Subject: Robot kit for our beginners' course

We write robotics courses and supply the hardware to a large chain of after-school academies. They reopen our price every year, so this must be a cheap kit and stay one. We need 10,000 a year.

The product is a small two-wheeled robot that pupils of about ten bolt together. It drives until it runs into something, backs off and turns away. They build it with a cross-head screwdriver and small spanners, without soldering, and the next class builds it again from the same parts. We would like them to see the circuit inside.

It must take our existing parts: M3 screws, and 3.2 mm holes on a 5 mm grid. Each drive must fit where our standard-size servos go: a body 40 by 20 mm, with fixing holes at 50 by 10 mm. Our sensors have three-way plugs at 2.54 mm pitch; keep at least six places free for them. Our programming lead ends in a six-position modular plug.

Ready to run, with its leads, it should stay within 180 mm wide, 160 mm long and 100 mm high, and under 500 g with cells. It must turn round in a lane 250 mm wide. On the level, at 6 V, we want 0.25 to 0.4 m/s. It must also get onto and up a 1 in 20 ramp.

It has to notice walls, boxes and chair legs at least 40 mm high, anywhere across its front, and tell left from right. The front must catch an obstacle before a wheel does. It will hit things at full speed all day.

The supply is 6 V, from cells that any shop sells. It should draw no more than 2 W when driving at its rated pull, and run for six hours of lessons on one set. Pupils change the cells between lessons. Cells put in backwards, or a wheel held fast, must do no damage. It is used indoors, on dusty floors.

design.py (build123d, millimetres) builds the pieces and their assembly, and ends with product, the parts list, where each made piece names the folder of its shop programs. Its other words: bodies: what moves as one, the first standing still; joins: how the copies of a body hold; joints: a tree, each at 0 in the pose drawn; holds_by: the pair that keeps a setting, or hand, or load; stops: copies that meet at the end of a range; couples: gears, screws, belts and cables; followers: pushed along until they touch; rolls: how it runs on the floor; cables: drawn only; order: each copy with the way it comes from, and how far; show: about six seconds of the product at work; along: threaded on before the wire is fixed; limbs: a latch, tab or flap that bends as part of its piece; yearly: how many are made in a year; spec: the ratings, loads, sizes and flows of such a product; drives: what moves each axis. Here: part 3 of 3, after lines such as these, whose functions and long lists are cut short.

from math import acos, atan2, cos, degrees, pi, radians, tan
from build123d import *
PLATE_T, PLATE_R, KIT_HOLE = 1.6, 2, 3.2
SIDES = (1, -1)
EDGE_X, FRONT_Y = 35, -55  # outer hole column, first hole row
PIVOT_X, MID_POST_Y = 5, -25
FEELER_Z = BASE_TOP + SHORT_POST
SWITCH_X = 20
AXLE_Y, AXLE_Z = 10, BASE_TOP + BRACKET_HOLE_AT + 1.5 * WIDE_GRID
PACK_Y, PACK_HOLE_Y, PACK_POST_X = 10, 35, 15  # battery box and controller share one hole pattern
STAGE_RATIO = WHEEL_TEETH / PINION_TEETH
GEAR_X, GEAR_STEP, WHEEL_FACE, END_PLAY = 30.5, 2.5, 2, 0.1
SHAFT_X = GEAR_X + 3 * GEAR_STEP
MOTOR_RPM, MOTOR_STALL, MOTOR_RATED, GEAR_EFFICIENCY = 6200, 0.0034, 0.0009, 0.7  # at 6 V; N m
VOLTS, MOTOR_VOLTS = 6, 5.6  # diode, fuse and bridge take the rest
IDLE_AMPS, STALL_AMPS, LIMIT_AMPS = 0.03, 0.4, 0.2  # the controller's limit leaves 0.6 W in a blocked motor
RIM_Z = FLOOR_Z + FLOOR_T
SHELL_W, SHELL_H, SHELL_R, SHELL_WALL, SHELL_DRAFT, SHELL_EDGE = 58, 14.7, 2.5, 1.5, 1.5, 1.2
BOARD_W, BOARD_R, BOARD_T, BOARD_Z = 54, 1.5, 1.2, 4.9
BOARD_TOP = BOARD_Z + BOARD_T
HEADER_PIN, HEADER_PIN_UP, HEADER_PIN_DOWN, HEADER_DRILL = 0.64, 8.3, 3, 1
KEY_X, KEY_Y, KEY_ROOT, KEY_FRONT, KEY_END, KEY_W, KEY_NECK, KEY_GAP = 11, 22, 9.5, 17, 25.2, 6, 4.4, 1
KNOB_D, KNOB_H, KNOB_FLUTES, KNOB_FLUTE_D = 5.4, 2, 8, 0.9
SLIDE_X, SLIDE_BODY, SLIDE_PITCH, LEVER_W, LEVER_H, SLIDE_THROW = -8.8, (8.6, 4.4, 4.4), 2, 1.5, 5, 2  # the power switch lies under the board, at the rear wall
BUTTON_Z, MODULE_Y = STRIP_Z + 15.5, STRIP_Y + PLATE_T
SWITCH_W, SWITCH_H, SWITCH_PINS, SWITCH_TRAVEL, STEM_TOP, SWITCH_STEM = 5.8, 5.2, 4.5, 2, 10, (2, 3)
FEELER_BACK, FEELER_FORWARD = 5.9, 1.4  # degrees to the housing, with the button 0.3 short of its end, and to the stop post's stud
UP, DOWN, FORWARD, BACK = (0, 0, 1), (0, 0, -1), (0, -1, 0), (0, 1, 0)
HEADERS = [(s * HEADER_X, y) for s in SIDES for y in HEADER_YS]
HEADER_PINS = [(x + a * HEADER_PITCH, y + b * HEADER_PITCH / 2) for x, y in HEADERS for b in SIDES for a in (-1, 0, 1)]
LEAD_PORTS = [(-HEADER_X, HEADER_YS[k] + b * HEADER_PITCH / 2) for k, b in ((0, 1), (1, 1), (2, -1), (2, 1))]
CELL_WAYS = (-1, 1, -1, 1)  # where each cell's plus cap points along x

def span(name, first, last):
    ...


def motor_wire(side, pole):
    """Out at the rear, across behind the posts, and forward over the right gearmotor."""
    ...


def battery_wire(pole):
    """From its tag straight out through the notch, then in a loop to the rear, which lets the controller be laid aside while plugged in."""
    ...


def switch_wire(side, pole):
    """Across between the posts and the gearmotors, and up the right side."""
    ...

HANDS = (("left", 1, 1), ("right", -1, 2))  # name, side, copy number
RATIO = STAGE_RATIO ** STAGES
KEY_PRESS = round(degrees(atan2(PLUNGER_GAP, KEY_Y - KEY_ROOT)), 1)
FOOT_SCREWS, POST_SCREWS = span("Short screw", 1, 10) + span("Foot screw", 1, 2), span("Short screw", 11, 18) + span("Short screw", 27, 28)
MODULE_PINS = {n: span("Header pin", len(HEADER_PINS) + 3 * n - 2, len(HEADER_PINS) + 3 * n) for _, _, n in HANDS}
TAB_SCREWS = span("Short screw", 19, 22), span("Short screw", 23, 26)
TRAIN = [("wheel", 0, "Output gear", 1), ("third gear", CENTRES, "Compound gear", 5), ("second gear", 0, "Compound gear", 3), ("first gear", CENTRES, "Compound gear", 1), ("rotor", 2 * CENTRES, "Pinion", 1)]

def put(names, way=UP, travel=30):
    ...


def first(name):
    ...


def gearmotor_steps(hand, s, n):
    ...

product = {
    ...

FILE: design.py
    "joins": [
        *[[f"{a}-{n}", f"{b}-{n}", how] for _, _, n in HANDS for a, b, how in (
            ("Bush", "Gear cover", "press"), ("Pinion", "Motor rotor", "press"), ("Output gear", "Output shaft", "press"), ("Pin bush", "Output shaft", "press"),
            ("Tyre", "Hub", "press"), ("Capacitor", "Motor can", "solder"), ("Push switch", "Switch board", "solder"),
            ("Switch housing", "Switch board", "snap"), ("Button", "Switch plunger", "press"))],
        *[[f"Gear pin-{n + k}", f"Gear case-{n}", "press"] for _, _, n in HANDS for k in (0, 2)],
        ["Battery lid-1", "Battery box-1", "snap"],
        *[[contact, "Battery box-1", "snap"] for contact in span("Bridge contact", 1, 3)],
        *[[spring, contact, "solder"] for spring, contact in zip(span("Cell spring", 1, 4), ["Bridge contact-1", "Bridge contact-3", "Bridge contact-2", "End contact-2"])],
        *[[part, "Controller board-1", "solder"] for part in ["Programming jack-1", "Infrared receiver-1", "Buzzer-1", *span("Key switch", 1, 2), "Slide switch-1",
                                                              "Side socket-1", *span("Header pin", 1, len(HEADER_PINS))]],
        *[[f"Header pin-{k + 1}", f"Header body-{k // 6 + 1}", "press"] for k in range(len(HEADER_PINS))],
        ["Plug-1", "Side socket-1", "press"],
        *[[f"Port plug-{n}", f"Header pin-{k + 1}", "press"] for n, (x, y) in enumerate(LEAD_PORTS, 1) for k, (u, v) in enumerate(HEADER_PINS) if u * x > 0 and abs(v - y) < HEADER_PIN],
        *[[part, pin, how] for _, _, n in HANDS for pin in MODULE_PINS[n]
          for part, how in ((f"Switch board-{n}", "solder"), (f"Module header-{n}", "press"), (f"Port plug-{len(LEAD_PORTS) + n}", "press"))],
    ],
    # A feeler is pushed back by an obstacle and returned by its button's spring. Forward it swings free until its slot meets the stop post's stud, well before it meets the other feeler.
    # The power switch stands off, and closes toward the left.
    "joints": [
        *[{"name": f"{hand} {shaft}", "type": "hinge", "on": "frame", "moves": f"{hand} {shaft}", "at": [s * SHAFT_X, AXLE_Y + along, AXLE_Z], "axis": [1, 0, 0]}
          for hand, s, _ in HANDS for shaft, along, _, _ in TRAIN],
        *[{"name": f"{hand} feeler", "type": "hinge", "on": "frame", "moves": f"{hand} feeler", "at": [s * PIVOT_X, FRONT_Y, FEELER_Z + PLATE_T / 2], "axis": [0, 0, s],
           "range": [-FEELER_FORWARD, FEELER_BACK], "holds_by": "load"} for hand, s, _ in HANDS],
        *[{"name": f"{hand} button", "type": "slide", "on": "frame", "moves": f"{hand} button", "at": [s * SWITCH_X, MODULE_Y - SWITCH_H, BUTTON_Z], "axis": [0, 1, 0],
           "range": [0, SWITCH_TRAVEL]} for hand, s, _ in HANDS],
        {"name": "power lever", "type": "slide", "on": "frame", "moves": "power lever", "at": [SLIDE_X, PACK_Y + BOARD_W / 2, RIM_Z + BOARD_Z - SLIDE_BODY[1] / 2], "axis": [1, 0, 0],
         "range": [0, SLIDE_THROW], "holds_by": ["Slide lever-1", "Slide switch-1"]},
    ],
    # The two keys are tongues of the controller cover; the range ends on the switch, whose own 0.25 of travel is left out
    "limbs": [{"name": f"{hand} key", "of": "Controller cover-1", "at": [s * KEY_X, PACK_Y + KEY_ROOT, RIM_Z + SHELL_H - SHELL_WALL / 2], "axis": [-1, 0, 0], "range": [0, KEY_PRESS],
               "box": [[s * KEY_X - KEY_W / 2 - END_PLAY, KEY_ROOT, BOARD_TOP], [s * KEY_X + KEY_W / 2 + END_PLAY, KEY_END + KEY_GAP / 2, SHELL_H + 2 * KNOB_H]]} for hand, s, _ in HANDS],
    "stops": [
        *[{"joint": f"{hand} feeler", "at": FEELER_BACK, "between": [f"Feeler-{n}", f"Switch housing-{n}"]} for hand, _, n in HANDS],
        *[{"joint": f"{hand} feeler", "at": -FEELER_FORWARD, "between": [f"Feeler-{n}", f"Short standoff-{6 + n}"]} for hand, _, n in HANDS],
    ],
    "couples": [
        {"follows": f"{hand} {fast[0]}", "drive": f"{hand} {slow[0]}", "ratio": -STAGE_RATIO, "between": [f"{fast[2]}-{fast[3] + n - 1}", f"{slow[2]}-{slow[3] + n - 1}"]}
        for hand, _, n in HANDS for slow, fast in zip(TRAIN, TRAIN[1:])
    ],
    "followers": [{"joint": f"{hand} button", "between": [f"Button-{n}", f"Feeler-{n}"], "toward": -1} for hand, _, n in HANDS],
    "drives": [
        {"joint": f"{hand} wheel", "by": [f"Motor can-{n}", f"Motor rotor-{n}"], "rated": round(MOTOR_RATED * RATIO * GEAR_EFFICIENCY, 3),
         "peak": round(MOTOR_STALL * (LIMIT_AMPS - IDLE_AMPS) / (STALL_AMPS - IDLE_AMPS) * RATIO * GEAR_EFFICIENCY, 3),
         "speed": round(360 / 60 * MOTOR_RPM * MOTOR_VOLTS / VOLTS / RATIO), "brake": False} for hand, _, n in HANDS
    ],
    # The centre of mass lies 5 ahead of the axle: a hard start or a push against a wall rocks it back 4 degrees, onto the tail skids, and its weight brings it down again
    "rolls": {"along": list(FORWARD), "wheels": [[f"{hand} wheel", f"Tyre-{n}"] for hand, _, n in HANDS]},

    # Rails: 6 V from four AA cells, 0.5 A at most, by the battery lead to J1, then a diode against reversed cells, a 1.1 A resettable fuse and a MOSFET that the power switch turns on; that switch is the only stop, and cuts both drives.
    #        A suppressor diode holds this rail under 9 V when the robot is pushed by hand. J1 is the only JST PH socket, and the battery's plug fits nowhere else.
    #        3.3 V, 0.1 A, from the regulator, for microcontroller, receiver, buzzer, lamps and ports.
    # Left and right motor: an interlocked bridge of four MOSFETs each (one input high drives, both high brake, both low coast); a two-wire lead each to the rows of J11. No brakes or encoders.
    #        The microcontroller reads both motor currents and limits them to 0.2 A by the pulse width, so it also notices a square hit, which lands on the fixed stems. It coasts between drive and brake.
    # Right and left bumper switch: ports 5 and 7 (J9, J10), each behind 1 k and with the microcontroller's pull-up; a two-wire lead each, signal and ground, which works either way round at the module.
    # Programming jack J12: the six lines of the AVR in-system programmer, so a blank chip takes its program with no loader or crystal.
    "cables": [
        *[battery_wire(pole) for pole in SIDES],
        *[motor_wire(s, pole) for s in SIDES for pole in SIDES],
        *[switch_wire(s, pole) for s in SIDES for pole in SIDES],
    ],
    # The leads are no steps of their own: a motor's is soldered on before the end cover; the battery's is soldered to both tags on the bench, and drops in with the end contacts
    # For new cells, two nuts free the controller, which folds over to the right on its leads, and a finger lifts the lid by its tab
    "order": [
        *[step for hand in HANDS for step in gearmotor_steps(*hand)],
        {"group": "bumper", "steps": [
            first("Switch strip-1"), put(span("Short bracket", 1, 2), DOWN, 25), put(span("Flange nut", 5, 6), UP, 15), put(span("Long screw", 3, 4), FORWARD, 15),
            put(["@left switch"], BACK), put(["@right switch"], BACK), put(span("Long screw", 5, 8), BACK, 15), put(span("Flange nut", 7, 10), FORWARD, 15), put(span("Port plug", 5, 6), BACK, 10)]},
        *[{"group": f"contact {n}", "steps": [first(contact), put(f"Cell spring-{n}", (way, 0, 0), 10)]}
          for n, (contact, way) in enumerate(zip(["Bridge contact-1", "Bridge contact-3", "Bridge contact-2", "End contact-2"], CELL_WAYS), 1)],
        {"group": "battery", "steps": [
            first("Battery box-1"), *[put(f"@contact {n}") for n in range(1, 5)], put("End contact-1"), *[put(cell) for cell in span("Cell", 1, 4)], put("Battery lid-1"),
            put(span("Short standoff", 5, 6)), put(span("Long screw", 9, 10), DOWN, 15)]},
        {"group": "board", "steps": [
            first("Controller board-1"), *[put([f"Header body-{k + 1}", *span("Header pin", 6 * k + 1, 6 * k + 6)], UP, 15) for k in range(len(HEADERS))],
            put(["Programming jack-1", "Infrared receiver-1", "Buzzer-1", *span("Key switch", 1, 2)], UP, 15),
            put(["Slide switch-1", "Slide lever-1"], DOWN, 15), put("Side socket-1", DOWN, 15)]},
        {"group": "controller", "steps": [first("Controller floor-1"), put("@board"), put("Controller cover-1"), put(span("Board screw", 1, 4), DOWN, 15)]},
        first("Base plate-1"),
        put("@left skid", DOWN, 15), put("@right skid", DOWN, 15), put(span("Flange nut", 3, 4)),
        put(span("Long screw", 11, 12), DOWN, 15), put(span("Flange nut", 19, 20)),
        put("@bumper"), put(span("Tall bracket", 1, 4)), put(FOOT_SCREWS, DOWN, 15),
        *[step for hand, s, n in HANDS for step in (put(f"@{hand} gearmotor", (s, 0, 0), 45), put(TAB_SCREWS[n - 1], (s, 0, 0), 20))],
        put(span("Short standoff", 1, 4) + span("Short standoff", 7, 8) + span("Tall standoff", 1, 4), UP, 40), put(POST_SCREWS, DOWN, 15),
        put(span("Feeler", 1, 2) + span("Spacer", 1, 2)), put(span("Stem strip", 1, 2)), put(span("Flange nut", 11, 12)),
        put("@battery"), put(span("Flange nut", 13, 16)), put("@controller"), put(span("Flange nut", 17, 18)),
        *[put(plug, UP, 15) for plug in span("Port plug", 1, len(LEAD_PORTS))], put("Plug-1", (-1, 0, 0), 15),
        *[step for hand, s, n in HANDS for step in (put(f"@{hand} wheel", (s, 0, 0), 20), put(f"Wheel screw-{n}", (s, 0, 0), 20))],
    ],
    "show": [
        {"move": {"power lever": SLIDE_THROW}, "seconds": 0.3},
        {"move": {"roll": 140}, "seconds": 1.3},
        {"move": {"left feeler": FEELER_BACK, "roll": 148}, "seconds": 0.3},
        {"move": {"left feeler": 0, "roll": 140}, "seconds": 0.3},
        {"move": {"roll": 30}, "seconds": 1},
        {"move": {"roll": 140}, "seconds": 1},
        {"move": {"right feeler": FEELER_BACK, "roll": 148}, "seconds": 0.3},
        {"move": {"right feeler": 0, "roll": 140}, "seconds": 0.3},
        {"move": {"roll": 0}, "seconds": 1.3},
    ],
    "spec": {"size": [158, 138, 84], "grams": 410, "volts": VOLTS, "watts": 2, "run_hours": 6},
}
